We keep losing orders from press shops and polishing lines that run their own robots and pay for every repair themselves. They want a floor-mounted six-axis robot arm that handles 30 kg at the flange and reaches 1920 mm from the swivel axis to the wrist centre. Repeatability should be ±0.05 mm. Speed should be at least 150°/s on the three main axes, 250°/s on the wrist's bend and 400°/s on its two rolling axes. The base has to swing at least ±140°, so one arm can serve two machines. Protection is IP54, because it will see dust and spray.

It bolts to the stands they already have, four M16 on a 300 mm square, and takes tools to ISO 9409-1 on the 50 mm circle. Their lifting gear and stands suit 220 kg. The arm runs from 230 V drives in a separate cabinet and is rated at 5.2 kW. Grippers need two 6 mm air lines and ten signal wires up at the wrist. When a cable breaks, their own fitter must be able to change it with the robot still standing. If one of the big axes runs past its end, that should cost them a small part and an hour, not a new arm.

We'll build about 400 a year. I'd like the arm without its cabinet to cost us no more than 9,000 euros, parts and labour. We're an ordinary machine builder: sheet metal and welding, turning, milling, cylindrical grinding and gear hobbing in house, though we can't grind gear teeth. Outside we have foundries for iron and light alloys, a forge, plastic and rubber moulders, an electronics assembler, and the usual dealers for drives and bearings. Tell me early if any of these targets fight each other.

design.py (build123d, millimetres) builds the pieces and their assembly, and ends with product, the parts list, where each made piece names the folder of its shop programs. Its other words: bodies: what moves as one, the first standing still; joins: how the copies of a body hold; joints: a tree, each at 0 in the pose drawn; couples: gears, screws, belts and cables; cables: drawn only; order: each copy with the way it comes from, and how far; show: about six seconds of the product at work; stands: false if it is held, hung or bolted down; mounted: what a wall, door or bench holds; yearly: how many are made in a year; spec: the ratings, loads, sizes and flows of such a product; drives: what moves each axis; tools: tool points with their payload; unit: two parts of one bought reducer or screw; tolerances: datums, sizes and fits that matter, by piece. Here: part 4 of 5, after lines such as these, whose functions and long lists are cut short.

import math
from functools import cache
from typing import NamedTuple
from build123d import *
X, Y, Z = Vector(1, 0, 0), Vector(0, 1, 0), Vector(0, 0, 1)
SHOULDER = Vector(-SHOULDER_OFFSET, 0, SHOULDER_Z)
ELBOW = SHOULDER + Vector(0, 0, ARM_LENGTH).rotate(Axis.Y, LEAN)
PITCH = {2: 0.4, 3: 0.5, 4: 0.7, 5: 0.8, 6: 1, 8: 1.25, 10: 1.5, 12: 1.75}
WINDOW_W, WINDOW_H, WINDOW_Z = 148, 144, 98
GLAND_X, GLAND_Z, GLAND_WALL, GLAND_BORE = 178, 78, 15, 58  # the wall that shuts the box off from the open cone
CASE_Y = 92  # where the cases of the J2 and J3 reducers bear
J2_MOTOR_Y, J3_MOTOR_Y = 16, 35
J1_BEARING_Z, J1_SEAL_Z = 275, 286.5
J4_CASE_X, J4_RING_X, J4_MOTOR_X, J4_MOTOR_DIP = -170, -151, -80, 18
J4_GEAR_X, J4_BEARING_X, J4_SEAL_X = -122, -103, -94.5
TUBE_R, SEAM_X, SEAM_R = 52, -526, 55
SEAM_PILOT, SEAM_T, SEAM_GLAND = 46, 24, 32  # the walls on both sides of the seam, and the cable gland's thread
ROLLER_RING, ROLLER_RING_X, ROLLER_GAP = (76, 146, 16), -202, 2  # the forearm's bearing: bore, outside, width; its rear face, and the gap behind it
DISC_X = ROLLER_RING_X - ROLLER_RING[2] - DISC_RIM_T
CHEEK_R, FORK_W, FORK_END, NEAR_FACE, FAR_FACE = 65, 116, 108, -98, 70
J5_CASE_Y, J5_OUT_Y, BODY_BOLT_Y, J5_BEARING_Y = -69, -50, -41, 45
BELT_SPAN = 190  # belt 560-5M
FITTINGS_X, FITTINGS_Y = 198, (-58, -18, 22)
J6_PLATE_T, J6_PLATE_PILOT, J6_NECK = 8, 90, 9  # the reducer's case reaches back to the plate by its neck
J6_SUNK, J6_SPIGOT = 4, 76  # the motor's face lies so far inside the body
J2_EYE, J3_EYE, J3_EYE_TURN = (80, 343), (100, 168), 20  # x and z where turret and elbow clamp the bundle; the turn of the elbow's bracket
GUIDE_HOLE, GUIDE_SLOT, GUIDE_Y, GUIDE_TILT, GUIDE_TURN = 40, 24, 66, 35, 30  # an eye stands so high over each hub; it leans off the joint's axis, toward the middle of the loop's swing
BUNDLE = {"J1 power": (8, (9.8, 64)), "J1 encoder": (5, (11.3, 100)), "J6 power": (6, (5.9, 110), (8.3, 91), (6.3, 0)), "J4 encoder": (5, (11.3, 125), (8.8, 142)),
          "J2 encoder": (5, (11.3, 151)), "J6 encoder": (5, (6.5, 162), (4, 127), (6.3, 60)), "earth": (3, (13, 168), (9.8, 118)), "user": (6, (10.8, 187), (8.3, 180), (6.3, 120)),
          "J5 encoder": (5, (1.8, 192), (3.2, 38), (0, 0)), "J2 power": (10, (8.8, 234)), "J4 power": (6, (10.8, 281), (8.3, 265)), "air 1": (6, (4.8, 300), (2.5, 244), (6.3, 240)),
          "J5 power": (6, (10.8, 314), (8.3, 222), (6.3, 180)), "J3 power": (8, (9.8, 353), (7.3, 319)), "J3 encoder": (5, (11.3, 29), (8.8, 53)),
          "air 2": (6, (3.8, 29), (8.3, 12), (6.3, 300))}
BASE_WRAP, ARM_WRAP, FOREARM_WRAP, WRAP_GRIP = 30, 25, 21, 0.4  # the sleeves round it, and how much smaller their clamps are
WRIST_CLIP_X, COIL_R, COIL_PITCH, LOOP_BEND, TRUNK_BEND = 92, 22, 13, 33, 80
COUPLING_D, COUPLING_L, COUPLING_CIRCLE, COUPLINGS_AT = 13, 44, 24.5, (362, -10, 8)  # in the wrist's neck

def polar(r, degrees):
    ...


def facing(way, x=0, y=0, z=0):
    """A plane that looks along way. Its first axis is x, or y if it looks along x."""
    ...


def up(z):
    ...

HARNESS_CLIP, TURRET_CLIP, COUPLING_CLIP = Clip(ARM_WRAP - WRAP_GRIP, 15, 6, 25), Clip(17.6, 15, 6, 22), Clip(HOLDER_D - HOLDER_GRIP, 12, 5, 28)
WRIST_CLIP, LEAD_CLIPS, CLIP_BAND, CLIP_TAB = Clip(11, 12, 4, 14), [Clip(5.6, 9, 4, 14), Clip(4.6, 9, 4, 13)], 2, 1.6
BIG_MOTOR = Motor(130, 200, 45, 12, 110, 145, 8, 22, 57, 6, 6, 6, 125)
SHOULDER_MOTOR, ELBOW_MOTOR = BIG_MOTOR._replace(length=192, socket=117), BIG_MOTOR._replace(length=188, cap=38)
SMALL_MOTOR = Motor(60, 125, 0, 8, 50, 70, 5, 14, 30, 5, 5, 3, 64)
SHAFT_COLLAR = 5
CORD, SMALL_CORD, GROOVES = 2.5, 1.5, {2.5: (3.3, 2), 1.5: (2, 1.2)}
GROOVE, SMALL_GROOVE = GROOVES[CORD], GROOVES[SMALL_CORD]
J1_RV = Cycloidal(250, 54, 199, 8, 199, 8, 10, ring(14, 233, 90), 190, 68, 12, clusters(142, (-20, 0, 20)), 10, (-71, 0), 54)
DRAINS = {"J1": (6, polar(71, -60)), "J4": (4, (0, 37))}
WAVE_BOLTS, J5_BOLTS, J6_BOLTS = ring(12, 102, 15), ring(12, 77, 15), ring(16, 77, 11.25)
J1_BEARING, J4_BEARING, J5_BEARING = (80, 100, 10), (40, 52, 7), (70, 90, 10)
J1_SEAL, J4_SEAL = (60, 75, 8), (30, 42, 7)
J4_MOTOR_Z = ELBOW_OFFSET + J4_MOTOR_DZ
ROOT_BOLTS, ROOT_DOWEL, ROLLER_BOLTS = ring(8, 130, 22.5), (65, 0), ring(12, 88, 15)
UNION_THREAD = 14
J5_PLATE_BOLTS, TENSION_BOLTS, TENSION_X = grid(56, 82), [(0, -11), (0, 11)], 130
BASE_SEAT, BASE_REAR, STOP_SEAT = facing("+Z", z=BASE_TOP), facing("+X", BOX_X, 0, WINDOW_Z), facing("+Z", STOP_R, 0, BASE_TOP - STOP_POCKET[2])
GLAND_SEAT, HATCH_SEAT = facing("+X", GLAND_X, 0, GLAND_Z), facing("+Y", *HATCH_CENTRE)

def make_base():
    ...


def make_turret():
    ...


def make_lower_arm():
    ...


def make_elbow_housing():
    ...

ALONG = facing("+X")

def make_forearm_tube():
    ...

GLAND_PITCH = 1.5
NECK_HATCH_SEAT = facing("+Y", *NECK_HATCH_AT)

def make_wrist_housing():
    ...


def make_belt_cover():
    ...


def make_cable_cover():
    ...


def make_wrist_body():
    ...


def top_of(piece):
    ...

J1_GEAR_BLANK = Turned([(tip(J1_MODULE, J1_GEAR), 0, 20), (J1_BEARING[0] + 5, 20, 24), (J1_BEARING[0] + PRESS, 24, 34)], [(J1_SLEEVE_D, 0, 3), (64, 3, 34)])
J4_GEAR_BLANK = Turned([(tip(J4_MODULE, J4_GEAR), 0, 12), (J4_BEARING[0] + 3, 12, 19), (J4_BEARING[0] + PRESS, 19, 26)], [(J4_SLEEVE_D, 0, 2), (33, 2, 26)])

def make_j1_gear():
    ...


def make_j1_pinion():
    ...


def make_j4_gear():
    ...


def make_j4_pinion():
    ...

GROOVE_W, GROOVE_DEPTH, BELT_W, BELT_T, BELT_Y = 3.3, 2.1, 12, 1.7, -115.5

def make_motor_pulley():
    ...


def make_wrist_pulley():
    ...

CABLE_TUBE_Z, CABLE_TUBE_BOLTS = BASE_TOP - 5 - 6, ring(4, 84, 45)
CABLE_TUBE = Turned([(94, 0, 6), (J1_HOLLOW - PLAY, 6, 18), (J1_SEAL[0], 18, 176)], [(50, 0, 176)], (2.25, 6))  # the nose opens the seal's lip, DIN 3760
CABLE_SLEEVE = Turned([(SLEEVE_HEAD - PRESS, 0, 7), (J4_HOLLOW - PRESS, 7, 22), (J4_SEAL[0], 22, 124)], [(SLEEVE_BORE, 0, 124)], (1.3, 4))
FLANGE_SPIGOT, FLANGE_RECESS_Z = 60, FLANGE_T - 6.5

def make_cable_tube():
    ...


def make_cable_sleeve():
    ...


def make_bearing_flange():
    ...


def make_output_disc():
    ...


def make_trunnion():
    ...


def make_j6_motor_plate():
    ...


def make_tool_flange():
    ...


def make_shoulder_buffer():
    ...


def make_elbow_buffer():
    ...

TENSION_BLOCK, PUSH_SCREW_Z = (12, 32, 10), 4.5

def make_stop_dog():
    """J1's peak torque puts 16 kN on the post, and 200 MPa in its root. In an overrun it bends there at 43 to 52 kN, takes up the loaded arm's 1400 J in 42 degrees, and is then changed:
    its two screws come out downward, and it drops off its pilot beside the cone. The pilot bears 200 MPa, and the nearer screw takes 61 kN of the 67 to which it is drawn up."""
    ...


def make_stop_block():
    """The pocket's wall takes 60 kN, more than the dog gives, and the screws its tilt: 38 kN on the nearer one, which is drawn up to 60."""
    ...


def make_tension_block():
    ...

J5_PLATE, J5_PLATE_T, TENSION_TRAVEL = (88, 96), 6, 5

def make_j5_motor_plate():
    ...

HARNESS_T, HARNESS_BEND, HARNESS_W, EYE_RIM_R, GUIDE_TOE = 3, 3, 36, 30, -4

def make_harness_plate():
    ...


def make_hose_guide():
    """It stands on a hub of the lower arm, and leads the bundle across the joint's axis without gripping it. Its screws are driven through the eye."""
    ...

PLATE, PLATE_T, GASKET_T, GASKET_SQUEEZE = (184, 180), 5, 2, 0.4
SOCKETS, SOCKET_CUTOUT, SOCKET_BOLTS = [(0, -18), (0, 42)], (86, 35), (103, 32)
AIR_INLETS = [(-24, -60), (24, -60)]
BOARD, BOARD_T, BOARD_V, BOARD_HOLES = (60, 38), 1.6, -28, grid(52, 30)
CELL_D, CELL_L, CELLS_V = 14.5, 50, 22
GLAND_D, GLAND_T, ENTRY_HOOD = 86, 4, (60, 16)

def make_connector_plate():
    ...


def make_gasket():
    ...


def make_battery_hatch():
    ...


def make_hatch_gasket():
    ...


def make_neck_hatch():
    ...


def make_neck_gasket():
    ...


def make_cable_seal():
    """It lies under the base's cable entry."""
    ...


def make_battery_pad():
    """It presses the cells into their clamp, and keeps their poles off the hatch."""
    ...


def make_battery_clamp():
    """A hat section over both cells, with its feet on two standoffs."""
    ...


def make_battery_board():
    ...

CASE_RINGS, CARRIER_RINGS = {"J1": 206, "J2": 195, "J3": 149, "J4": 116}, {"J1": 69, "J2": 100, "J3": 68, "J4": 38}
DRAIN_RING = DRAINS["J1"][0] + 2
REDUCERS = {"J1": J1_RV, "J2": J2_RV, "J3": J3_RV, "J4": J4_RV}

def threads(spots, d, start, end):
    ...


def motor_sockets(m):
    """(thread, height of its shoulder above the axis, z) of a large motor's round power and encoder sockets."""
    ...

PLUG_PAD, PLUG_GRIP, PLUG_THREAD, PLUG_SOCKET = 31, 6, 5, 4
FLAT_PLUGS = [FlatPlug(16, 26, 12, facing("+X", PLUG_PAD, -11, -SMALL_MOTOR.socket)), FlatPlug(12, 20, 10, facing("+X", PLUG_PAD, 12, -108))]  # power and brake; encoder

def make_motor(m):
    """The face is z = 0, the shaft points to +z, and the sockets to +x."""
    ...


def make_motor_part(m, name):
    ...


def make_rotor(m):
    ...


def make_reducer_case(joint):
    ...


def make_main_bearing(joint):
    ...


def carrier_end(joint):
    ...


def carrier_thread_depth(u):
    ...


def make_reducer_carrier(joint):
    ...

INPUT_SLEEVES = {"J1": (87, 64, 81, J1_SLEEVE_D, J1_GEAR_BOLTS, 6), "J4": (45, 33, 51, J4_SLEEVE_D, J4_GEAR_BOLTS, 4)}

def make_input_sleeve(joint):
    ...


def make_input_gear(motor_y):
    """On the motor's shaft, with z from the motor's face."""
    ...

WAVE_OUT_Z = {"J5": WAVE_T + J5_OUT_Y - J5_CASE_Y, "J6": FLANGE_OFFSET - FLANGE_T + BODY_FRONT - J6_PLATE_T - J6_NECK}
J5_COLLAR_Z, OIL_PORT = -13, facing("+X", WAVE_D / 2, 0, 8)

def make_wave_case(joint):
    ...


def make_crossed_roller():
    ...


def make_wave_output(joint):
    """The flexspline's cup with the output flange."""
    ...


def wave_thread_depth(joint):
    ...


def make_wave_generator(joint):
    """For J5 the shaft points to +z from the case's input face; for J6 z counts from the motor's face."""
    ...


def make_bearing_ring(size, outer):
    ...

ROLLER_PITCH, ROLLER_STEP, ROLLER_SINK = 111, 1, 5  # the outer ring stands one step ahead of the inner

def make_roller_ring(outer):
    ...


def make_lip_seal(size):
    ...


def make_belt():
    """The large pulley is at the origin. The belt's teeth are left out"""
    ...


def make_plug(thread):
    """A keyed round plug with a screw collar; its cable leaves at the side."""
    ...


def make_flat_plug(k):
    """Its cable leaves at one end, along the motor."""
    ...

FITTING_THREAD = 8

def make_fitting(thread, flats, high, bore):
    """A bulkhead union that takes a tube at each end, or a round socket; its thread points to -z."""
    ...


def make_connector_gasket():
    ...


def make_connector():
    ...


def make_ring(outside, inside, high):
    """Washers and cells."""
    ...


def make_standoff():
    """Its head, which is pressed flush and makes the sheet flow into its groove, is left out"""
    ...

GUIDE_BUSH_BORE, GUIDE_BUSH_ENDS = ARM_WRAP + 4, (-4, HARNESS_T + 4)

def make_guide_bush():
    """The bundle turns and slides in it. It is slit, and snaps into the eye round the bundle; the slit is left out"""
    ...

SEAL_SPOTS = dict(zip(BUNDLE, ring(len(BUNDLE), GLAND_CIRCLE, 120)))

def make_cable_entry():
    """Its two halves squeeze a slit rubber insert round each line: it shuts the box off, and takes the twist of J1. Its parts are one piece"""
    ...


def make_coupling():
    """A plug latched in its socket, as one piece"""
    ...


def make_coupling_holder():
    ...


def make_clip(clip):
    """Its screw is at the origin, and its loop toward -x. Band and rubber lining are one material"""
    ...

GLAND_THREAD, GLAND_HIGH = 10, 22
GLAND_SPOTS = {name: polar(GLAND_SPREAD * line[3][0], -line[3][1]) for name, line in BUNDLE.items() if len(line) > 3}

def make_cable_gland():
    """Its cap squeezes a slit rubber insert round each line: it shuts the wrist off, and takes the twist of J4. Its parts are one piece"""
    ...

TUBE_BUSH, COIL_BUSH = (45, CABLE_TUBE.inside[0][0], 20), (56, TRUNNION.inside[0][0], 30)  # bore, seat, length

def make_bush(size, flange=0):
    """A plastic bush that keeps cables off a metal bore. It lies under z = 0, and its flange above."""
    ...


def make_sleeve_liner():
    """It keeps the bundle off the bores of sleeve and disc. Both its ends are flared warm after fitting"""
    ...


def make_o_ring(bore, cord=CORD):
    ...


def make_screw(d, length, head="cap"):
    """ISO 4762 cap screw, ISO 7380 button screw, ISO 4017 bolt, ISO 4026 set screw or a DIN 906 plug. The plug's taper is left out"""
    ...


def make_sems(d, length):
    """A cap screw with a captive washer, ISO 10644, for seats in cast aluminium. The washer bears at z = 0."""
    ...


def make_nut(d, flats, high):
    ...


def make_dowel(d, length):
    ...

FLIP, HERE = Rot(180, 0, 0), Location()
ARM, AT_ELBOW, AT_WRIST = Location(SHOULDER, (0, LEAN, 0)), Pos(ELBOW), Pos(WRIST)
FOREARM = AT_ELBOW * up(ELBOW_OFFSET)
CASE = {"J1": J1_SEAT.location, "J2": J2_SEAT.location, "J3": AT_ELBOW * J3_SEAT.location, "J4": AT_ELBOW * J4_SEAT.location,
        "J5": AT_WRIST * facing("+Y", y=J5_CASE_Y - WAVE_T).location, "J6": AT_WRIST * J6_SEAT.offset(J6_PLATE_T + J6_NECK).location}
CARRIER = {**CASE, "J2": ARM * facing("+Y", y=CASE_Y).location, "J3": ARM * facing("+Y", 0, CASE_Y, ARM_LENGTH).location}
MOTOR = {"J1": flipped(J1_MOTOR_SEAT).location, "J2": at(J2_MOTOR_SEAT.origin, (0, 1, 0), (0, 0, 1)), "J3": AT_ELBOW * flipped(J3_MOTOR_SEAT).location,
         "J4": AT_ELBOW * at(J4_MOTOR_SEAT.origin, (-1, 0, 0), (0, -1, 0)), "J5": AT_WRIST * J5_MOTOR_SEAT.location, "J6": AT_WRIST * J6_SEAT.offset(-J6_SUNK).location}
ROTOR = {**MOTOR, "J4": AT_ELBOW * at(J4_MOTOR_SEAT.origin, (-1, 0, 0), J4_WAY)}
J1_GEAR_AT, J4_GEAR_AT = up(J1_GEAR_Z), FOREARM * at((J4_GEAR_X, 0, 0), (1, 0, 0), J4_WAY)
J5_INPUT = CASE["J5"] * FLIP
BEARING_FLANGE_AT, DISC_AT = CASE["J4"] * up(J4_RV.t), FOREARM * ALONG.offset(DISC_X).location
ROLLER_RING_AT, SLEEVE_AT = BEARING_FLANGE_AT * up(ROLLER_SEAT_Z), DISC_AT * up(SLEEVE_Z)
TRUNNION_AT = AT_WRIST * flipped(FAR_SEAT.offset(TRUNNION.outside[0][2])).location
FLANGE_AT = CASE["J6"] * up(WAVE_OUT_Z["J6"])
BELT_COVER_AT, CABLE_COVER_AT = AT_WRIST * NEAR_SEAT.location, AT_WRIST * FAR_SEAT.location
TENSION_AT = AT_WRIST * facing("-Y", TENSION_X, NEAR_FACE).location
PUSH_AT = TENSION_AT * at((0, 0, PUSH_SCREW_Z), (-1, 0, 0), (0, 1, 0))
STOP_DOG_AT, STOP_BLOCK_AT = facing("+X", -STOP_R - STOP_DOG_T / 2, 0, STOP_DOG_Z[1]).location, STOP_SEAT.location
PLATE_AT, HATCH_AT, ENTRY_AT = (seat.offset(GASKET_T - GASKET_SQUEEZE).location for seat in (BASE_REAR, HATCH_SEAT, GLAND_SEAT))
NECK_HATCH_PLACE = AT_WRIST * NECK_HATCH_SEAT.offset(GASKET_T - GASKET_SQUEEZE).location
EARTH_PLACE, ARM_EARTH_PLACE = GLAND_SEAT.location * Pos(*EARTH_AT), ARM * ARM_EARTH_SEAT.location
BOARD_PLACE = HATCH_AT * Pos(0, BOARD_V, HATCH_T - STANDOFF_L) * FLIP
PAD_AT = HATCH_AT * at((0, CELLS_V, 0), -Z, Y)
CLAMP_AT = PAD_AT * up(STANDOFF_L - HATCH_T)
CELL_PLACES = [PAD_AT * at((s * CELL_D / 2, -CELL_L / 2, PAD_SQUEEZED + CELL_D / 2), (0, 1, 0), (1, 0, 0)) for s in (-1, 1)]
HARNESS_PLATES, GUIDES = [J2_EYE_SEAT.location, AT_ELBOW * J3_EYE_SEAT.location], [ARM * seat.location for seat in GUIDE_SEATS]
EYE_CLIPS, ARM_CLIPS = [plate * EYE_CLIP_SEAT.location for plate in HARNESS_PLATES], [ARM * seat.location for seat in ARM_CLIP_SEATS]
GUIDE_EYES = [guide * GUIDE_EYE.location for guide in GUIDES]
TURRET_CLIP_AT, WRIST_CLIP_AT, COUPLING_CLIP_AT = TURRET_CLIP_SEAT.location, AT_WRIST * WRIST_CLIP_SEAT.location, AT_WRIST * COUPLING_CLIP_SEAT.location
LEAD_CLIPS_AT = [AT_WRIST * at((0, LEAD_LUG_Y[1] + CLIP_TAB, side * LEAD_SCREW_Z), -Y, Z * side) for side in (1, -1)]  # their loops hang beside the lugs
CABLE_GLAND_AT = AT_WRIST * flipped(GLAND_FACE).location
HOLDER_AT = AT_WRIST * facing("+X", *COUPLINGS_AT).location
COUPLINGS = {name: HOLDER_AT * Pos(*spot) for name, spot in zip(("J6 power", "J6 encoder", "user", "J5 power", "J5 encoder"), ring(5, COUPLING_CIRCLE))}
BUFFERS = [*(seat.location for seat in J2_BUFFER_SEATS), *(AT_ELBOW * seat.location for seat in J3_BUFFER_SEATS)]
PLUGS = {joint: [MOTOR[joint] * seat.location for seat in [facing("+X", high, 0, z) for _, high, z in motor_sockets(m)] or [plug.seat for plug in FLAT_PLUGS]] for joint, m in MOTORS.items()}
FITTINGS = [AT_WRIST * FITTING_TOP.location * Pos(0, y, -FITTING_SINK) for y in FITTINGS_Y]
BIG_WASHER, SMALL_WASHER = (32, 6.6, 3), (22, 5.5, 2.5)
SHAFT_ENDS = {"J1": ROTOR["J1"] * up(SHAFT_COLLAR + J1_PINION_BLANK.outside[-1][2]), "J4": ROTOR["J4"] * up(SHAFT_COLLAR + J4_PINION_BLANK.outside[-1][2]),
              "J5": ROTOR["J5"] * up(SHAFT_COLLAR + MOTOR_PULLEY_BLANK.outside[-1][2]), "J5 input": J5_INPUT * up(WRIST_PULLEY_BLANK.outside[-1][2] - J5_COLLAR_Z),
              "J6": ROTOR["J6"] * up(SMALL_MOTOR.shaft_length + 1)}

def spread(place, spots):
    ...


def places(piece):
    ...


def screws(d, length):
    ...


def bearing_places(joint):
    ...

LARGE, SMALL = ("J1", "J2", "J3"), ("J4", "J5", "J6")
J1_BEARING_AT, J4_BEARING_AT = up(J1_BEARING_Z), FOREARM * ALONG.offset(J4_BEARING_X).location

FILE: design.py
J5_BEARING_AT = AT_WRIST * facing("+Y", y=J5_BEARING_Y).location
RING_DEPTH, SMALL_RING_DEPTH = GROOVE[1] / 2, SMALL_GROOVE[1] / 2

if __name__ == "__main__":
    assembly = Compound(children=[
        HERE * make_base(),  # Base-1
        HERE * make_turret(),  # Turret-1
        ARM * make_lower_arm(),  # Lower arm-1
        AT_ELBOW * make_elbow_housing(),  # Elbow housing-1
        FOREARM * make_forearm_tube(),  # Forearm tube-1
        AT_WRIST * make_wrist_housing(),  # Wrist housing-1
        BELT_COVER_AT * make_belt_cover(),  # Belt cover-1
        CABLE_COVER_AT * make_cable_cover(),  # Cable cover-1
        AT_WRIST * make_wrist_body(),  # Wrist body-1
        FLANGE_AT * make_tool_flange(),  # Tool flange-1
        J1_GEAR_AT * make_j1_gear(),  # J1 gear-1
        ROTOR["J1"] * up(SHAFT_COLLAR) * make_j1_pinion(),  # J1 pinion-1
        J4_GEAR_AT * make_j4_gear(),  # J4 gear-1
        ROTOR["J4"] * up(SHAFT_COLLAR) * make_j4_pinion(),  # J4 pinion-1
        ROTOR["J5"] * up(SHAFT_COLLAR) * make_motor_pulley(),  # Motor pulley-1
        J5_INPUT * up(-J5_COLLAR_Z) * make_wrist_pulley(),  # Wrist pulley-1
        AT_WRIST * facing("-Y", y=BELT_Y).location * make_belt(),  # Belt-1
        up(CABLE_TUBE_Z) * make_cable_tube(),  # Cable tube-1
        BEARING_FLANGE_AT * make_bearing_flange(),  # J4 bearing flange-1
        DISC_AT * make_output_disc(),  # J4 output disc-1
        SLEEVE_AT * make_cable_sleeve(),  # Cable sleeve-1
        TRUNNION_AT * make_trunnion(),  # Trunnion-1
        MOTOR["J5"] * make_j5_motor_plate(),  # J5 motor plate-1
        MOTOR["J6"] * make_j6_motor_plate(),  # J6 motor plate-1
        TENSION_AT * make_tension_block(),  # Tension block-1
        PUSH_AT * up(TENSION_X + 30 - BELT_SPAN + J5_PLATE[0] / 2) * make_screw(4, 30, "hex"),  # Push screw-1
        PUSH_AT * up(TENSION_BLOCK[0] / 2) * make_nut(4, 7, 3.2),  # Lock nut-1
        STOP_DOG_AT * make_stop_dog(),  # Stop dog-1
        STOP_BLOCK_AT * make_stop_block(),  # Stop block-1
        *[place * make_shoulder_buffer() for place in BUFFERS[:2]],  # Shoulder buffer
        *[place * make_elbow_buffer() for place in BUFFERS[2:]],  # Elbow buffer
        *[place * make_harness_plate() for place in HARNESS_PLATES],  # Harness plate
        *[place * make_hose_guide() for place in GUIDES],  # Hose guide
        *[place * make_guide_bush() for place in GUIDE_EYES],  # Guide bush
        *[place * make_clip(HARNESS_CLIP) for place in EYE_CLIPS + ARM_CLIPS],  # Harness clip
        TURRET_CLIP_AT * make_clip(TURRET_CLIP),  # Turret clip-1
        COUPLING_CLIP_AT * make_clip(COUPLING_CLIP),  # Coupling clip-1
        WRIST_CLIP_AT * make_clip(WRIST_CLIP),  # Wrist clip-1
        LEAD_CLIPS_AT[0] * make_clip(LEAD_CLIPS[0]),  # Power lead clip-1
        LEAD_CLIPS_AT[1] * make_clip(LEAD_CLIPS[1]),  # Encoder lead clip-1
        HOLDER_AT * make_coupling_holder(),  # Coupling holder-1
        *[place * make_coupling() for name, place in COUPLINGS.items() if "power" in name],  # Power coupling
        *[place * make_coupling() for name, place in COUPLINGS.items() if "power" not in name],  # Signal coupling
        *[place * make_bush(TUBE_BUSH, 58) for place in (up(CABLE_TUBE_Z + CABLE_TUBE.inside[0][2]), up(CABLE_TUBE_Z) * FLIP)],  # Tube bush
        SLEEVE_AT * top_of(CABLE_SLEEVE).location * make_sleeve_liner(),  # Sleeve liner-1
        TRUNNION_AT * FLIP * make_bush(COIL_BUSH),  # Coil bush-1
        CABLE_GLAND_AT * make_cable_gland(),  # Cable gland-1
        NECK_HATCH_PLACE * make_neck_hatch(),  # Neck hatch-1
        AT_WRIST * NECK_HATCH_SEAT.offset(-GASKET_SQUEEZE / 2).location * make_neck_gasket(),  # Neck gasket-1
        GLAND_SEAT.offset(-GASKET_SQUEEZE / 2).location * make_cable_seal(),  # Cable seal-1
        ENTRY_AT * make_cable_entry(),  # Cable entry-1
        HATCH_AT * make_battery_hatch(),  # Battery hatch-1
        HATCH_SEAT.offset(-GASKET_SQUEEZE / 2).location * make_hatch_gasket(),  # Hatch gasket-1
        PLATE_AT * make_connector_plate(),  # Connector plate-1
        BASE_REAR.offset(-GASKET_SQUEEZE / 2).location * make_gasket(),  # Gasket-1
        PLATE_AT * Pos(*SOCKETS[0], PLATE_T) * make_connector(),  # Power connector-1
        PLATE_AT * Pos(*SOCKETS[1], PLATE_T) * make_connector(),  # Signal connector-1
        *[PLATE_AT * Pos(*socket, PLATE_T) * make_connector_gasket() for socket in SOCKETS],  # Connector gasket
        BOARD_PLACE * make_battery_board(),  # Battery board-1
        CLAMP_AT * make_battery_clamp(),  # Battery clamp-1
        PAD_AT * make_battery_pad(),  # Battery pad-1
        *[place * make_ring(CELL_D, 0, CELL_L) for place in CELL_PLACES],  # Cell
        *[place * make_fitting(UNION_THREAD, 17, 18, 6) for place in spread(PLATE_AT * up(PLATE_T), AIR_INLETS) + FITTINGS[1:]],  # Air fitting
        FITTINGS[0] * make_fitting(16, 19, 24, 12),  # User socket-1
        MOTOR["J1"] * make_motor(BIG_MOTOR),  # Swivel motor-1
        MOTOR["J1"] * make_motor_part(BIG_MOTOR, "stator"),  # Swivel motor stator-1
        MOTOR["J1"] * make_motor_part(BIG_MOTOR, "brake"),  # Swivel motor brake-1
        MOTOR["J1"] * make_motor_part(BIG_MOTOR, "encoder"),  # Swivel motor encoder-1
        ROTOR["J1"] * make_rotor(BIG_MOTOR),  # Swivel motor rotor-1
        MOTOR["J2"] * make_motor(SHOULDER_MOTOR),  # Shoulder motor-1
        MOTOR["J2"] * make_motor_part(SHOULDER_MOTOR, "stator"),  # Shoulder motor stator-1
        MOTOR["J2"] * make_motor_part(SHOULDER_MOTOR, "brake"),  # Shoulder motor brake-1
        MOTOR["J2"] * make_motor_part(SHOULDER_MOTOR, "encoder"),  # Shoulder motor encoder-1
        ROTOR["J2"] * make_rotor(SHOULDER_MOTOR),  # Shoulder motor rotor-1
        MOTOR["J3"] * make_motor(ELBOW_MOTOR),  # Elbow motor-1
        MOTOR["J3"] * make_motor_part(ELBOW_MOTOR, "stator"),  # Elbow motor stator-1
        MOTOR["J3"] * make_motor_part(ELBOW_MOTOR, "brake"),  # Elbow motor brake-1
        MOTOR["J3"] * make_motor_part(ELBOW_MOTOR, "encoder"),  # Elbow motor encoder-1
        ROTOR["J3"] * make_rotor(ELBOW_MOTOR),  # Elbow motor rotor-1
        *[MOTOR[j] * make_motor(SMALL_MOTOR) for j in SMALL],  # Wrist motor
        *[MOTOR[j] * make_motor_part(SMALL_MOTOR, "stator") for j in SMALL],  # Wrist motor stator
        *[MOTOR[j] * make_motor_part(SMALL_MOTOR, "brake") for j in SMALL],  # Wrist motor brake
        *[MOTOR[j] * make_motor_part(SMALL_MOTOR, "encoder") for j in SMALL],  # Wrist motor encoder
        *[ROTOR[j] * make_rotor(SMALL_MOTOR) for j in SMALL],  # Wrist motor rotor
        *[PLUGS[j][0] * make_plug(23) for j in LARGE],  # Power plug
        *[PLUGS[j][1] * make_plug(17) for j in LARGE],  # Encoder plug
        *[PLUGS[j][0] * make_flat_plug(0) for j in SMALL],  # Small plug
        *[PLUGS[j][1] * make_flat_plug(1) for j in SMALL],  # Small encoder plug
        CASE["J1"] * make_reducer_case("J1"),  # J1 reducer case-1
        CARRIER["J1"] * make_reducer_carrier("J1"),  # J1 reducer carrier-1
        *[place * make_main_bearing("J1") for place in bearing_places("J1")],  # J1 main bearing
        J1_GEAR_AT * up(J1_GEAR_BLANK.inside[0][2]) * make_input_sleeve("J1"),  # J1 reducer input-1
        CASE["J2"] * make_reducer_case("J2"),  # J2 reducer case-1
        CARRIER["J2"] * make_reducer_carrier("J2"),  # J2 reducer carrier-1
        *[place * make_main_bearing("J2") for place in bearing_places("J2")],  # J2 main bearing
        ROTOR["J2"] * make_input_gear(J2_MOTOR_Y),  # J2 reducer input-1
        CASE["J3"] * make_reducer_case("J3"),  # J3 reducer case-1
        CARRIER["J3"] * make_reducer_carrier("J3"),  # J3 reducer carrier-1
        *[place * make_main_bearing("J3") for place in bearing_places("J3")],  # J3 main bearing
        ROTOR["J3"] * make_input_gear(J3_MOTOR_Y),  # J3 reducer input-1
        CASE["J4"] * make_reducer_case("J4"),  # J4 reducer case-1
        CARRIER["J4"] * make_reducer_carrier("J4"),  # J4 reducer carrier-1
        *[place * make_main_bearing("J4") for place in bearing_places("J4")],  # J4 main bearing
        J4_GEAR_AT * up(J4_GEAR_BLANK.inside[0][2]) * make_input_sleeve("J4"),  # J4 reducer input-1
        CASE["J5"] * make_wave_case("J5"),  # J5 circular spline-1
        CASE["J5"] * make_crossed_roller(),  # J5 crossed roller bearing-1
        CASE["J5"] * make_wave_output("J5"),  # J5 flexspline-1
        J5_INPUT * make_wave_generator("J5"),  # J5 wave generator-1
        CASE["J6"] * make_wave_case("J6"),  # J6 circular spline-1
        CASE["J6"] * make_crossed_roller(),  # J6 crossed roller bearing-1
        CASE["J6"] * make_wave_output("J6"),  # J6 flexspline-1
        ROTOR["J6"] * make_wave_generator("J6"),  # J6 wave generator-1
        J1_BEARING_AT * make_bearing_ring(J1_BEARING, False),  # J1 gear bearing inner-1
        J1_BEARING_AT * make_bearing_ring(J1_BEARING, True),  # J1 gear bearing outer-1
        J4_BEARING_AT * make_bearing_ring(J4_BEARING, False),  # J4 gear bearing inner-1
        J4_BEARING_AT * make_bearing_ring(J4_BEARING, True),  # J4 gear bearing outer-1
        ROLLER_RING_AT * make_roller_ring(False),  # Forearm bearing inner-1
        ROLLER_RING_AT * make_roller_ring(True),  # Forearm bearing outer-1
        J5_BEARING_AT * make_bearing_ring(J5_BEARING, False),  # J5 support bearing inner-1
        J5_BEARING_AT * make_bearing_ring(J5_BEARING, True),  # J5 support bearing outer-1
        up(J1_SEAL_Z) * make_lip_seal(J1_SEAL),  # J1 lip seal-1
        FOREARM * ALONG.offset(J4_SEAL_X).location * make_lip_seal(J4_SEAL),  # J4 lip seal-1
        CASE["J1"] * up(RING_DEPTH) * make_o_ring(CASE_RINGS["J1"]),  # J1 case O-ring-1
        CASE["J2"] * up(RING_DEPTH) * make_o_ring(CASE_RINGS["J2"]),  # J2 case O-ring-1
        CASE["J3"] * up(RING_DEPTH) * make_o_ring(CASE_RINGS["J3"]),  # J3 case O-ring-1
        CASE["J4"] * up(RING_DEPTH) * make_o_ring(CASE_RINGS["J4"]),  # J4 case O-ring-1
        CASE["J1"] * up(carrier_end("J1") - RING_DEPTH) * make_o_ring(CARRIER_RINGS["J1"]),  # J1 carrier O-ring-1
        CASE["J2"] * up(carrier_end("J2") - RING_DEPTH) * make_o_ring(CARRIER_RINGS["J2"]),  # J2 carrier O-ring-1
        CASE["J3"] * up(carrier_end("J3") - RING_DEPTH) * make_o_ring(CARRIER_RINGS["J3"]),  # J3 carrier O-ring-1
        CASE["J4"] * up(carrier_end("J4") - RING_DEPTH) * make_o_ring(CARRIER_RINGS["J4"]),  # J4 carrier O-ring-1
        *[MOTOR[j] * up(RING_DEPTH) * make_o_ring(BIG_MOTOR.pilot) for j in LARGE],  # Motor O-ring
        MOTOR["J4"] * up(SMALL_RING_DEPTH) * make_o_ring(SMALL_MOTOR.pilot, SMALL_CORD),  # J4 motor O-ring-1
        MOTOR["J6"] * up(SMALL_RING_DEPTH) * make_o_ring(SMALL_MOTOR.pilot, SMALL_CORD),  # J6 motor O-ring-1
        CASE["J6"] * up(-J6_NECK - SMALL_RING_DEPTH) * make_o_ring(J6_SPIGOT, SMALL_CORD),  # J6 case O-ring-1
        FLANGE_AT * up(-SMALL_RING_DEPTH) * make_o_ring(FLANGE_SPIGOT, SMALL_CORD),  # J6 flange O-ring-1
        CASE["J1"] * Pos(*DRAINS["J1"][1], J1_RV.out_z - SMALL_RING_DEPTH) * make_o_ring(DRAIN_RING, SMALL_CORD),  # J1 drain O-ring-1
        SHAFT_ENDS["J1"] * make_ring(*BIG_WASHER),  # Pinion washer-1
        *[SHAFT_ENDS[j] * make_ring(*SMALL_WASHER) for j in ("J4", "J5", "J5 input", "J6")],  # Shaft washer
        *[place * make_ring(10, 5.3, 1) for place in places("Washer M5")],  # Washer M5
        *[place * make_nut(6, 10, 5.2) for place in places("Nut M6")],  # Nut M6
        *[place * make_standoff() for place in places("Standoff")],  # Standoff
        *[place * make_dowel(10, 24) for place in places("Dowel 10x24")],  # Dowel 10x24
        *[place * make_dowel(8, 24) for place in places("Dowel 8x24")],  # Dowel 8x24
        *[place * make_dowel(6, 16) for place in places("Dowel 6x16")],  # Dowel 6x16
        *[place * make_dowel(4, 12) for place in places("Dowel 4x12")],  # Dowel 4x12
        *[place * make_screw(6, 6, "none") for place in places("Set screw M6x6")],  # Set screw M6x6
        *[place * make_sems(4, 20) for place in places("Sems screw M4x20")],  # Sems screw M4x20
        *[place * make_sems(6, 30) for place in places("Sems screw M6x30")],  # Sems screw M6x30
        *[place * make_sems(6, 40) for place in places("Sems screw M6x40")],  # Sems screw M6x40
        *[place * make_screw(8, 8, "none") for place in places("Grease plug")],  # Grease plug
        *[place * make_screw(4, 12, "button") for place in places("Button screw M4x12")],  # Button screw M4x12
        *screws(2, 10),  # Screw M2x10
        *screws(3, 6),  # Screw M3x6
        *screws(4, 10),  # Screw M4x10
        *screws(4, 12),  # Screw M4x12
        *screws(4, 16),  # Screw M4x16
        *screws(4, 20),  # Screw M4x20
        *screws(4, 25),  # Screw M4x25
        *screws(4, 35),  # Screw M4x35
        *screws(4, 40),  # Screw M4x40
        *screws(5, 8),  # Screw M5x8
        *screws(5, 10),  # Screw M5x10
        *screws(5, 12),  # Screw M5x12
        *screws(5, 14),  # Screw M5x14
        *screws(5, 16),  # Screw M5x16
        *screws(5, 20),  # Screw M5x20
        *screws(5, 30),  # Screw M5x30
        *screws(6, 12),  # Screw M6x12
        *screws(6, 20),  # Screw M6x20
        *screws(6, 35),  # Screw M6x35
        *screws(6, 40),  # Screw M6x40
        *screws(6, 55),  # Screw M6x55
        *screws(8, 20),  # Screw M8x20
        *screws(8, 25),  # Screw M8x25
        *screws(8, 35),  # Screw M8x35
        *screws(8, 40),  # Screw M8x40
        *screws(10, 35),  # Screw M10x35
        *screws(10, 70),  # Screw M10x70
        *screws(12, 35),  # Screw M12x35
        *screws(12, 40),  # Screw M12x40
        *screws(12, 50),  # Screw M12x50
    ])


# ======================================================================== harness

def way_of(place, direction=(0, 0, 1)):
    return (place * Pos(*direction)).position - place.position


def stop(body, place, point, direction):
    return body, (place * Pos(*point)).position, way_of(place, direction).normalized()

def backward(stops):
    return [(body, point, -way) for body, point, way in stops[::-1]]


def coil(body, place, r, angles, heights):
    """Stops on a helix about the place's z axis."""
    turn, rise = angles[1] - angles[0], heights[1] - heights[0]
    count = math.ceil(turn / 90)
    return [stop(body, place, (*polar(r, angle := angles[0] + turn * k / count), heights[0] + rise * k / count), (*polar(r, angle + 90), rise / math.radians(turn))) for k in range(count + 1)]


def gripped(body, place, clip, way=1, spot=(0, 0)):
    """Through a clip, at a spot counted from the middle of its loop."""
    return [stop(body, place, (spot[0] - clip.reach, way * y, spot[1] + clip.bore / 2 + CLIP_BAND), Y * way) for y in (-clip.wide / 2, clip.wide / 2)]


def bent(start, way, radius=TRUNK_BEND):
    """The stop at which an arc from start has come round to way."""
    (body, point, before), way = start, Vector(way).normalized()
    return body, point + (before + way) * radius * math.tan(math.radians(before.get_angle(way) / 2)), way


def onto_arm(body, k):
    """Out of the clip of the turret or the elbow, in a free loop to the guide over the joint's axis, and along the arm's back into a clip."""
    eye, held = stop("lower arm", GUIDE_EYES[k], (0, 0, HARNESS_T / 2), -Z), gripped("lower arm", ARM_CLIPS[k], HARNESS_CLIP, 2 * k - 1)
    return [*gripped(body, EYE_CLIPS[k], HARNESS_CLIP), stop(body, Pos((SHOULDER, ELBOW)[k]), *LOOP_TOPS[k]), eye, bent(eye, held[0][2]), *held]


def off_j1(angle):
    """On the bend that leads from the J1 axis past the motor."""
    return bent(stop("turret", HERE, (0, 0, J1_EXIT_Z), Z), Z.rotate(Axis.Y, angle).rotate(Axis.Z, J1_EXIT_WAY))


# The bundle is clamped on both sides of each joint, where it is taped and free of grease, and is laid untwisted in the middle of the joint's range.
# It turns and slides in the bushes between, so that the twist spreads over the whole free length: 590 at J1 (490 for the leads of the turret's motors), 690 at J2,
# 560 at J3 and 780 at J4, or 270 (325), 165, 160 and 190 degrees a metre. The loops of J2 and J3 take their own shape as the joints turn, with no bend under a radius of 70.
J1_EXIT_Z, J1_EXIT_WAY = 275, 60
LOOP_TOPS = [((100, 338, -84), (-1, 0, 0.25)), ((60, 306, 90), (-0.55, 0, -1))]  # from the joint's axis: place and way
INTO_J1, INTO_HOOD = stop("base", HERE, (TRUNK_BEND, 0, GLAND_Z), -X), stop("elbow", AT_ELBOW, (J3_EYE[0], CASE_Y + 8, J3_EYE[1]), -Y)
IN_J1 = [stop("base", HERE, (TRUNK_BEND + 20, 0, GLAND_Z), -X), INTO_J1, bent(INTO_J1, Z), off_j1(0), off_j1(22)]
OVER_J2, OVER_J3 = [off_j1(55), off_j1(90), *onto_arm("turret", 0)], [*backward(onto_arm("elbow", 1)), INTO_HOOD]
IN_FOREARM = [stop("elbow", FOREARM, (84, 46, 28), (-0.55, -0.82, -0.18)), stop("elbow", FOREARM, (-15, 0, 0), -X), stop("elbow", FOREARM, (J4_MOTOR_X + 15, 0, 0), -X),
              stop("forearm", FOREARM, (DISC_X - 15, 0, 0), -X), stop("forearm", FOREARM, (SEAM_X + 40, 0, 0), -X)]
TRUNK = [(IN_J1, 60), (OVER_J2 + OVER_J3, 60), (IN_FOREARM, 21)]  # each stretch, and the turn of its lay


def along_trunk(name):
    """One line's stops: through the base's entry, at its own place in the bundle, and through the wrist's gland if it goes so far."""
    stops, before, across = [stop("base", GLAND_SEAT.location, (*SEAL_SPOTS[name], z), -Z) for z in (ENTRY_HOOD[1] + GASKET_T, 0)], -X, Y
    for (stretch, turn), (radius, angle) in zip(TRUNK, BUNDLE[name][1:]):
        for body, point, way in stretch:
            if before.cross(way).length > 1e-6:
                across = across.rotate(Axis((0, 0, 0), before.cross(way)), before.get_angle(way))
            stops.append((body, point + across.rotate(Axis((0, 0, 0), way), -turn - angle) * radius, way))
            before = way
    if name == "earth":
        return stops[:-len(OVER_J3)]
    return stops + [stop("forearm", CABLE_GLAND_AT, (*GLAND_SPOTS[name], z), Z) for z in (-GLAND_THREAD, GLAND_HIGH) if name in GLAND_SPOTS]


def service_loop(start, end, d):
    """From the plate round the box to the gland's wall. It lets the plate come 150 off the box, for pinning and for the screws behind it."""
    def bend(point, side):
        angle = math.degrees(math.atan2(point.Z - WINDOW_Z, point.Y))
        way = Y.rotate(Axis.X, angle + side * 105)
        return angle + side * 135, ("base", point + (way - X * side) * LOOP_BEND, way * side)

    (first, out), (last, back) = bend(start[1], 1), bend(end[1], -1)
    return [start, out, *coil("base", BASE_REAR.location, 48 + 2 * d, (first, first + 20 + (last - first - 20) % 360), (-55, -66)), back, end]


def cable(d, stops, finish="black rubber"):
    return {"d": d, "finish": finish, "through": [[body, [round(v, 1) for v in point], [round(v, 3) for v in way.normalized()]] for body, point, way in stops]}


def lead(name, start, end, finish="black rubber"):
    d, (seal, *trunk) = BUNDLE[name][0], along_trunk(name)
    return cable(d, service_loop(start, seal, d) + trunk + end, finish)


def from_socket(socket, u, v=0):
    return stop("base", PLATE_AT, (SOCKETS[socket][0] + u, SOCKETS[socket][1] + v, PLATE_T - 20), -Z)


def from_inlet(k):
    return stop("base", PLATE_AT, (*AIR_INLETS[k], PLATE_T - FITTING_THREAD), -Z)


def coupled(name, start, onward, finish="black rubber"):
    """A line that ends in the wrist's neck, and the lead that goes on from its coupling."""
    first, second = (stop("forearm", COUPLINGS[name], (0, 0, side * COUPLING_L / 2), -Z) for side in (1, -1))
    return [lead(name, start, [first], finish), cable(BUNDLE[name][0], [second, *onward], finish)]


def to_fitting(k, v):
    y = FITTINGS_Y[k]
    return [stop("forearm", AT_WRIST, (FITTINGS_X + 42, y * 0.62, v), (-1, y / 70, 0.25)), stop("forearm", FITTINGS[k], (0, 0, -FITTING_THREAD), (-0.5, 0, 1))]


def past_couplings(y, z):
    return [stop("forearm", AT_WRIST, (COUPLINGS_AT[0], y, z), (-1, 0, 0.2))]


def held_on_turret(spot):
    return gripped("turret", TURRET_CLIP_AT, TURRET_CLIP, 1, spot)


def into_plug(body, joint, k, end=-1):
    """At a flat plug's rear end, or its front."""
    plug = FLAT_PLUGS[k]
    return stop(body, PLUGS[joint][k], (0, end * plug.long / 2, plug.high / 2), (0, -end, 0))


def to_j5(k, end):
    plug = FLAT_PLUGS[k]
    return [stop("forearm", PLUGS["J5"][k], (0, end * (plug.long / 2 + 20), plug.high / 2 + 20), -Z), into_plug("forearm", "J5", k, end)]


def to_j6(k, end):
    """Through the clip under the cable cover, round the J5 axis in a coil, and through a clip on the wrist body. The coil is heat-set, as spiral cords are:
    at the ends of J5's range it has opened to a radius of 25 or closed to 20, which strains it no more than bending a straight lead to 15 diameters."""
    axis, first, turns, low = AT_WRIST * facing("+Y").location, 180 * (k + 1), 2.25 + k / 2, J5_BEARING_Y + 10
    middle, top, clip = low + COIL_PITCH, low + turns * COIL_PITCH, FAR_FACE + 5 + 5.3 * k
    r, under, rise = ((24.5, 9, 3.6), (22.5, 6.5, 2.5))[k]  # over the other lead's plug
    stops = [gripped("wrist", LEAD_CLIPS_AT[k], LEAD_CLIPS[k], -1)[1], stop("wrist", axis, (*polar(r, first - 153), low - under), (*polar(10, first - 69), rise)),
             *coil("wrist", axis, COIL_R, (first, first + 360), (low, middle)),
             *coil("forearm", axis, COIL_R, (first + 360, first + 360 * turns), (middle, top))[1:], stop("forearm", AT_WRIST, (40, top, COIL_R), X),
             *(stop("forearm", AT_WRIST, (x, clip, COIL_R), X) for x in (WRIST_CLIP_X - 6, WRIST_CLIP_X + 30)),
             stop("forearm", AT_WRIST, (200, clip - 36, COIL_R - 8), (1, -0.3, -0.1))]
    return [*backward(stops), into_plug("wrist", "J6", k, end)]


POWER, SIGNAL = 0, 1
# Electrics. The cabinet holds the mains fuses, the six drives, the brake supply, the contactors and the two-channel stop circuit, which cuts drives and brakes.
#   Motor rail: 3 x 230 V from each drive, through the power connector (16 A contacts, three to a phase for J1 and J2, two for J3).
#   Brake rail: 24 V, 3.5 A in all, one switched output an axis and one return, through the power connector.
#   Encoder rail: 5 V, 0.2 A an axis, with one RS-485 pair each, through the signal connector.
#   Backup rail: 3.6 V, 0.3 mA, from two cells, each behind a fuse and a diode on the battery board, to the signal connector's bridge, and on in each encoder cable.
#   The large motors are wound for 0.65 N m/A: 150, 174 and 159 V of back-EMF at the top speeds of J1, J2 and J3, which leaves the rest of the rail for the load's current.
#   J1: drive 1, 12.8 A rated and 34 A peak; ETFE cable 4 x 1.5 + 2 x 0.5 mm2 (d 8) for motor and brake, 3 pairs (d 5) for the encoder.
#   J2: drive 2, 17.7 A and 41 A; 4 x 2.5 + 2 x 0.5 mm2 (d 10), and 3 pairs. J3: drive 3, 9.8 A and 24 A; the cables of J1.
#   J4, J5, J6: drives 4 to 6, 2.6 A and 9 A; cable 4 x 0.5 + 2 x 0.25 mm2 (d 6), and 3 pairs (d 5). On no motor does the power plug fit the encoder's socket.
#   Earth: from the power connector, whose shell is screwed to the plate, by 2.5 mm2 (d 3) to the base's own screw and to the lower arm's; and by each motor's fourth core to the link that carries it.
#   User socket: 10 x 0.2 mm2 (d 6) from the signal connector, 24 V 1 A; two air tubes of 6. All lines are of the robot kind that is rated for a twist of 360 degrees a metre each way.
# The harness is changed on the standing robot: its wrist end parts at five couplings and two push-in unions, entry and gland are split, and each clip's screw is reached from outside or through a hatch.
# The earth wires' ring lugs are left out
CABLES = [
    lead("J1 power", from_socket(POWER, 30), [*held_on_turret((0, 5)), stop("turret", HERE, (18, 28, 478), (0.55, 0.83, 0)), stop("turret", HERE, (95, 73, 452), (1, 0, -0.3)),
                                              stop("turret", HERE, (190, 73, 428), (1, 0, -0.1)), stop("turret", PLUGS["J1"][0], (-13.5, 0, 19), X)]),
    lead("J1 encoder", from_socket(SIGNAL, 30), [*held_on_turret((6.2, 1.7)), stop("turret", HERE, (14, 34, 468), (0.55, 0.83, 0.1)), stop("turret", HERE, (90, 71, 474), (1, 0, 0.2)),
                                                 stop("turret", HERE, (155, 71, 500), (1, 0, 0.6)), stop("turret", PLUGS["J1"][1], (-10, 0, 19), X)]),
    lead("J2 power", from_socket(POWER, -30), [*held_on_turret((0, -4)), stop("turret", HERE, (-20, -36, 482), (-0.35, -0.9, 0.25)), stop("turret", HERE, (-78, -96, 508), (-0.85, -0.3, 0.5)),
                                               stop("turret", PLUGS["J2"][0], (13.5, 0, 19), -X)]),
    lead("J2 encoder", from_socket(SIGNAL, -30), [*held_on_turret((-6.2, 1.7)), stop("turret", HERE, (-10, -34, 466), (-0.25, -1, 0)), stop("turret", HERE, (-62, -170, 470), (-0.5, -0.7, 0.3)),
                                                  stop("turret", PLUGS["J2"][1], (10, 0, 19), -X)]),
    lead("earth", from_socket(POWER, -39, -10), [stop("lower arm", ARM_EARTH_PLACE, (0, 6, 3), -Y)], "green plastic"),
    lead("J3 power", from_socket(POWER, 18), [stop("elbow", AT_ELBOW, (116, 22, 112), (0.2, -0.7, -0.7)), stop("elbow", AT_ELBOW, (112, -25, 28), (-0.2, -0.6, -0.7)),
                                              stop("elbow", AT_ELBOW, (99, -76.5, 0), -Y)]),
    lead("J3 encoder", from_socket(SIGNAL, 18), [stop("elbow", AT_ELBOW, (128, 15, 112), (0.2, -0.8, -0.6)), stop("elbow", AT_ELBOW, (105, -90, 30), (-0.4, -0.8, -0.4)),
                                                 stop("elbow", AT_ELBOW, (71, -162, 0), -Y)]),
    lead("J4 power", from_socket(POWER, -18), [stop("elbow", AT_ELBOW, (108, -25, 122), (0, -1, -0.3)), stop("elbow", AT_ELBOW, (50, -103, J4_MOTOR_Z - 11), -X), into_plug("elbow", "J4", 0)]),
    lead("J4 encoder", from_socket(SIGNAL, -18), [stop("elbow", AT_ELBOW, (104, -25, 140), (0, -1, -0.2)), into_plug("elbow", "J4", 1)]),
    *coupled("J5 power", from_socket(POWER, -6), to_j5(0, -1)),
    *coupled("J5 encoder", from_socket(SIGNAL, -6), to_j5(1, 1)),
    *coupled("J6 power", from_socket(POWER, 6), to_j6(0, -1)),
    *coupled("J6 encoder", from_socket(SIGNAL, 6), to_j6(1, 1)),
    *coupled("user", from_socket(SIGNAL, 0, 9), to_fitting(0, 28), "grey rubber"),
    lead("air 1", from_inlet(0), past_couplings(14, -8) + [stop("forearm", AT_WRIST, (300, 4, -6), (-1, -0.3, 0.3))] + to_fitting(1, 30), "blue plastic"),
    lead("air 2", from_inlet(1), past_couplings(21, -4) + to_fitting(2, 36), "blue plastic"),
    *(cable(d, stretch, "white plastic") for d, (stretch, _) in zip((BASE_WRAP, ARM_WRAP, FOREARM_WRAP), TRUNK)),  # wrap-round sleeves of woven polyester, with the lines greased inside
    *(cable(2.5, [stop("base", cell, (0, 0, CELL_L), (0, 0, 1)), stop("base", cell, (0, -11, CELL_L + 10), (0, -1, 0)), stop("base", PAD_AT, (-25 + 10 * k, 28, 34 + 4 * k), (-1, -0.3, 0)),
                  stop("base", BOARD_PLACE, (20, 6 - 12 * k, BOARD_T), (0, 0, -1))], "red plastic") for k, cell in enumerate(CELL_PLACES)),
    cable(2.5, [stop("base", BOARD_PLACE, (-20, 0, BOARD_T), (0, 0, 1)), stop("base", HERE, (205, 74, 80), (0, 0, -1)), stop("base", HERE, (228, 74, 30), (1, 0, 0)),  # slack for the hatch and the plate
                stop("base", HERE, (256, 70, 90), (0, 0, 1)), stop("base", PLATE_AT, (38, SOCKETS[SIGNAL][1], PLATE_T - 20), (0, 0, 1))], "red plastic"),
    cable(3, service_loop(from_socket(POWER, 39, -10), stop("base", EARTH_PLACE, (0, 0, 6), -Z), 3), "green plastic"),
]


# ======================================================================== the product

WHITE, BLACK = "#f1f1ed paint", "#1d1d1f paint"
IRON, CAST_ALU, GEAR_STEEL, ALU, C45, SHEET = "ductile iron", "aluminium A356", "alloy steel 42CrMo4", "aluminium 6061-T6", "steel C45", "steel DC01"
PLATE_STEEL, PIN_STEEL, BUFFER_ALU, RUBBER, PTFE = "mild steel S235", "structural steel S355", "aluminium 6063-T6", "rubber NBR", "PTFE"
# The foundry's T6 treatment of the aluminium castings is left out, and their seats and lugs are sized as cast
MADE = {
    "Base": (IRON, WHITE), "Turret": (IRON, WHITE), "Lower arm": (IRON, WHITE), "Elbow housing": (CAST_ALU, WHITE), "Forearm tube": (CAST_ALU, WHITE), "Wrist housing": (CAST_ALU, WHITE),
    "Belt cover": (CAST_ALU, WHITE), "Cable cover": (CAST_ALU, WHITE), "Wrist body": (CAST_ALU, WHITE), "Tool flange": (C45, "nickel"),
    "J1 gear": (GEAR_STEEL, "steel"), "J1 pinion": (GEAR_STEEL, "steel"), "J4 gear": (GEAR_STEEL, "steel"), "J4 pinion": (GEAR_STEEL, "steel"),
    "Motor pulley": (ALU, "aluminium"), "Wrist pulley": (ALU, "aluminium"), "Trunnion": (ALU, "aluminium"), "J6 motor plate": (ALU, WHITE),
    "Shoulder buffer": (BUFFER_ALU, WHITE), "Elbow buffer": (BUFFER_ALU, WHITE), "J4 bearing flange": (C45, WHITE), "Neck hatch": (SHEET, WHITE), "Neck gasket": (RUBBER, "black rubber"),
    "Cable tube": (C45, "blackened steel"), "Cable sleeve": (C45, "blackened steel"), "J4 output disc": (GEAR_STEEL, "blackened steel"), "Stop dog": (PIN_STEEL, WHITE), "Stop block": (C45, WHITE),
    "Tension block": (C45, "zinc steel"), "J5 motor plate": (PLATE_STEEL, "zinc steel"), "Harness plate": (SHEET, WHITE), "Hose guide": (SHEET, WHITE), "Connector plate": (PLATE_STEEL, WHITE),
    "Battery hatch": (SHEET, WHITE), "Battery clamp": (SHEET, "zinc steel"), "Cable seal": (RUBBER, "black rubber"),
    "Gasket": (RUBBER, "black rubber"), "Hatch gasket": (RUBBER, "black rubber"), "Battery pad": (RUBBER, "black rubber"), "Battery board": ("FR4", "green plastic"),
}


def bought(name, finish, material, grams, **more):
    return {"bought": name, "finish": finish, "material": material, "grams": grams, **more}


def tapped_in(face, d, depth):
    return {"male": False, "d": d, "pitch": PITCH[d], "from": list(face.origin), "to": list(face.offset(-depth).origin)}


def male_thread(d, length, pitch=None):
    return [{"male": True, "d": d, "pitch": pitch or PITCH[d], "from": [0, 0, 0], "to": [0, 0, -length]}]


def motor_pieces(name, m, rating, brake, grams):
    sold = f"AC servo motor {rating}, with shaft seal, 24 V brake of {brake} N m and 23-bit absolute encoder"
    sockets = [{"male": True, "d": d, "pitch": 1, "from": [high, 0, z], "to": [high + d / 2 - 1, 0, z]} for d, high, z in motor_sockets(m)]
    sockets += [tapped_in(Plane(plug.seat.location * Pos(*spot)), 2, PLUG_THREAD) for plug in FLAT_PLUGS * (not m.cap) for spot in plug.bolts]
    return {name: bought(sold, BLACK, "aluminium", round(0.28 * grams), threads=sockets), f"{name} stator": bought(sold, "copper", "steel", round(0.38 * grams)),
            f"{name} brake": bought(sold, "blackened steel", "steel", round(0.12 * grams)), f"{name} encoder": bought(sold, "green plastic", "PC", round(0.02 * grams)),
            f"{name} rotor": bought(sold, "steel", "steel", round(0.2 * grams), threads=threads([(0, 0)], m.end_screw, m.shaft_length, m.shaft_length - 20))}


def reducer_pieces(joint, rating, case, carrier, bearing, drive):
    """The unit's parts, with the grams of each."""
    u, sold = REDUCERS[joint], f"cycloidal reducer {rating}"
    tapped_holes = threads(u.out_bolts, u.out_screw, u.out_z, u.out_z - carrier_thread_depth(u)) + (threads(CABLE_TUBE_BOLTS, 5, carrier_end(joint), u.out_z - 8) if joint == "J1" else [])
    bolts, screw = INPUT_SLEEVES[joint][4:] if joint in INPUT_SLEEVES else ([], 4)
    return {f"{joint} reducer case": bought(sold, WHITE, "steel", case), f"{joint} reducer carrier": bought(sold, "blackened steel", "steel", carrier, threads=tapped_holes),
            f"{joint} main bearing": bought(sold, "steel", "steel", bearing),
            f"{joint} reducer input": bought(sold, "steel", "steel", drive, threads=threads(bolts, screw, 0, -2.5 * screw))}


def wave_pieces(joint, kind, grams):
    sold, top = f"strain wave reducer size 25, 80:1, {kind}", WAVE_OUT_Z[joint]
    return {f"{joint} circular spline": bought(sold, "chrome", "steel", round(0.45 * grams), threads=[tapped_in(OIL_PORT, 6, 9)] * (joint == "J6")),
            f"{joint} crossed roller bearing": bought(sold, "steel", "steel", 90),
            f"{joint} flexspline": bought(sold, "steel", "steel", round(0.4 * grams) - 90, threads=threads(J5_BOLTS if joint == "J5" else J6_BOLTS, 4, top, top - wave_thread_depth(joint))),
            f"{joint} wave generator": bought(sold, "steel", "steel", round(0.15 * grams), threads=threads([(0, 0)] * (joint == "J5"), 5, 23 - J5_COLLAR_Z, 3 - J5_COLLAR_Z))}


def plug_piece(name, thread, grams):
    return bought(name, "black plastic", "PA6-GF30", grams, threads=[{"male": False, "d": thread, "pitch": 1, "from": [0, 0, 0], "to": [0, 0, thread / 2]}])


def fitting_piece(name, thread, pitch, grams):
    return bought(name, "nickel", "brass", grams, threads=male_thread(thread, FITTING_THREAD, pitch))


def clip_piece(clip, grams):
    return bought(f"rubber-lined P-clip DIN 3016 {round(clip.bore)}x{clip.wide}", "zinc steel", "steel", grams)


ROLLER_RING_SOLD = "crossed roller bearing {}x{}x{} with mounting holes, sealed and preloaded, 22.8 kN, static tilting moment 2470 N m".format(*ROLLER_RING)
PIECES = {
    **{name: {"folder": name.lower().replace(" ", "_"), "material": material, "finish": finish} for name, (material, finish) in MADE.items()},
    "Lower arm": {"folder": "lower_arm", "material": IRON, "finish": WHITE, "inside": "grey paint"},  # primer
    **motor_pieces("Swivel motor", BIG_MOTOR, "130 frame 230 V 1.3 kW 8.34 N m 12.8 A 5000 rpm max", 10, 9400),
    **motor_pieces("Shoulder motor", SHOULDER_MOTOR, "130 frame 230 V 1.8 kW 11.5 N m 17.7 A 5000 rpm max", 16, 10600),
    **motor_pieces("Elbow motor", ELBOW_MOTOR, "130 frame 230 V 1.0 kW 6.4 N m 9.8 A 5000 rpm max", 10, 8200),
    **motor_pieces("Wrist motor", SMALL_MOTOR, "60 frame 230 V 400 W 1.27 N m 7000 rpm max", 1.5, 1700),
    # Tilting moments. J2's peak torque puts 3500 N m on J1's bearings, which allow 3920. The forearm hangs in a bearing of its own, and J4's reducer gives it only torque:
    # with its load it puts 400 N m on that bearing at rest, and up to 1180 at the peak torque of J1, J2 or J3, where the bearing allows 1260 in running and 2470 standing.
    **reducer_pieces("J1", "120C hollow, 36.75:1, 1176 N m", 7000, 9940, 330, 1900), **reducer_pieces("J2", "160N, 156:1, 1600 N m", 8400, 12100, 480, 640),
    **reducer_pieces("J3", "60N, 121:1, 600 N m", 4100, 3960, 200, 440), **reducer_pieces("J4", "10C hollow, 27:1, 98 N m", 1780, 1640, 100, 380),
    **wave_pieces("J5", "with input shaft", 1900), **wave_pieces("J6", "high-torque cup unit, oil-filled, 7500 rpm max", 1500),
    **{f"{name} {part}": bought(f"ball bearing {number} {'x'.join(map(str, size))}", "steel", "steel", round(grams * share)) for part, share in (("inner", 0.3), ("outer", 0.7))
       for name, number, size, grams in (("J1 gear bearing", "6816 C3", J1_BEARING, 150), ("J4 gear bearing", "6808 C3", J4_BEARING, 34), ("J5 support bearing", "6814-2RS C3", J5_BEARING, 134))},
    "Forearm bearing inner": bought(ROLLER_RING_SOLD, "steel", "steel", 480), "Forearm bearing outer": bought(ROLLER_RING_SOLD, WHITE, "steel", 770, threads=threads(ROOT_BOLTS, 6, ROLLER_RING[2], ROLLER_STEP)),
    "J1 lip seal": bought("lip seal 60x75x8 NBR", "black rubber", "rubber NBR", 20), "J4 lip seal": bought("lip seal 30x42x7 NBR", "black rubber", "rubber NBR", 8),
    **{f"{joint} {side} O-ring": {"bought": f"ORING {bore}x{CORD}"} for side, rings in (("case", CASE_RINGS), ("carrier", CARRIER_RINGS)) for joint, bore in rings.items()},
    "Motor O-ring": {"bought": f"ORING {BIG_MOTOR.pilot}x{CORD}"},
    **{f"{name} O-ring": {"bought": f"ORING {bore}x{SMALL_CORD}"} for name, bore in (("J4 motor", SMALL_MOTOR.pilot), ("J6 motor", SMALL_MOTOR.pilot), ("J6 case", J6_SPIGOT), ("J6 flange", FLANGE_SPIGOT),
                                                                                     ("J1 drain", DRAIN_RING))},
    "Belt": bought("toothed belt HTD 560-5M-12", "black rubber", "rubber CR", 25),
    "Harness clip": clip_piece(HARNESS_CLIP, 19), "Turret clip": clip_piece(TURRET_CLIP, 15), "Coupling clip": clip_piece(COUPLING_CLIP, 25), "Wrist clip": clip_piece(WRIST_CLIP, 7),
    "Power lead clip": clip_piece(LEAD_CLIPS[0], 3), "Encoder lead clip": clip_piece(LEAD_CLIPS[1], 3),
    "Guide bush": bought(f"slit snap bush for a {GUIDE_HOLE} mm hole in 3 mm sheet, bore {GUIDE_BUSH_BORE}", "white plastic", "PA6", 8),
    "Tube bush": bought("flanged plastic bush 45x50x22", "white plastic", "acetal (POM)", 13), "Coil bush": bought("plastic bush 56x60x30", "white plastic", "acetal (POM)", 15),
    "Sleeve liner": {"folder": "sleeve_liner", "material": PTFE, "finish": "white plastic", "set": True},
    "Cable entry": bought("split cable entry plate d 86 with a slit insert for 16 lines, strain relief, IP54", "black plastic", "PA6", 60),
    "Coupling holder": bought("multiple cable insert d 40 with 5 holes d 13, NBR", "black rubber", RUBBER, 13),
    "Power coupling": bought("keyed in-line plug and socket d 13, 6 poles 10 A 250 V", "black plastic", "PA6-GF30", 9),
    "Signal coupling": bought("keyed in-line plug and socket d 13, 12 poles 2 A 30 V", "black plastic", "PA6-GF30", 9),
    "Cable gland": bought("split cable gland M32x1.5 with a slit insert for 7 lines, IP67", "black plastic", "PA6", 22, threads=male_thread(SEAM_GLAND, GLAND_THREAD, GLAND_PITCH)),
    "Power connector": bought("heavy-duty bulkhead connector 16B, 40 contacts 16 A 500 V", "grey paint", "aluminium", 330),
    "Signal connector": bought("heavy-duty bulkhead connector 16B, 72 contacts 10 A 250 V", "grey paint", "aluminium", 320),
    "Connector gasket": bought("flange gasket for a bulkhead connector 16B, NBR", "black rubber", RUBBER, 3),
    "Power plug": plug_piece("keyed angled motor plug M23, 6 poles 30 A, 60 A peak", 23, 110), "Encoder plug": plug_piece("keyed angled encoder plug M17, 7 poles", 17, 50),
    "Small plug": bought("keyed flat motor and brake plug 16x26, 6 poles 10 A 250 V, IP67", "black plastic", "PA6-GF30", 7),
    "Small encoder plug": bought("keyed flat encoder plug 12x20, 7 poles, IP67", "black plastic", "PA6-GF30", 4),
    "Air fitting": fitting_piece("push-in bulkhead union for 6 mm tube, M14x1, with sealing ring", UNION_THREAD, 1, 22), "User socket": fitting_piece("round socket M16, 10 poles, with sealing ring", 16, 1.5, 30),
    "Cell": bought("lithium thionyl chloride primary cell ER14505 3.6 V 2.4 Ah, with lead and plug", "blue plastic", "steel", 19),
    "Pinion washer": bought("shaft end washer 6.6x32x3", "blackened steel", "steel", 18), "Shaft washer": bought("shaft end washer 5.5x22x2.5", "blackened steel", "steel", 7),
    "Push screw": {"bought": "ISO4017 M4x30"}, "Lock nut": {"bought": "ISO4032 M4"}, "Nut M6": {"bought": "ISO4032 M6"}, "Washer M5": {"bought": "ISO7089 M5"},
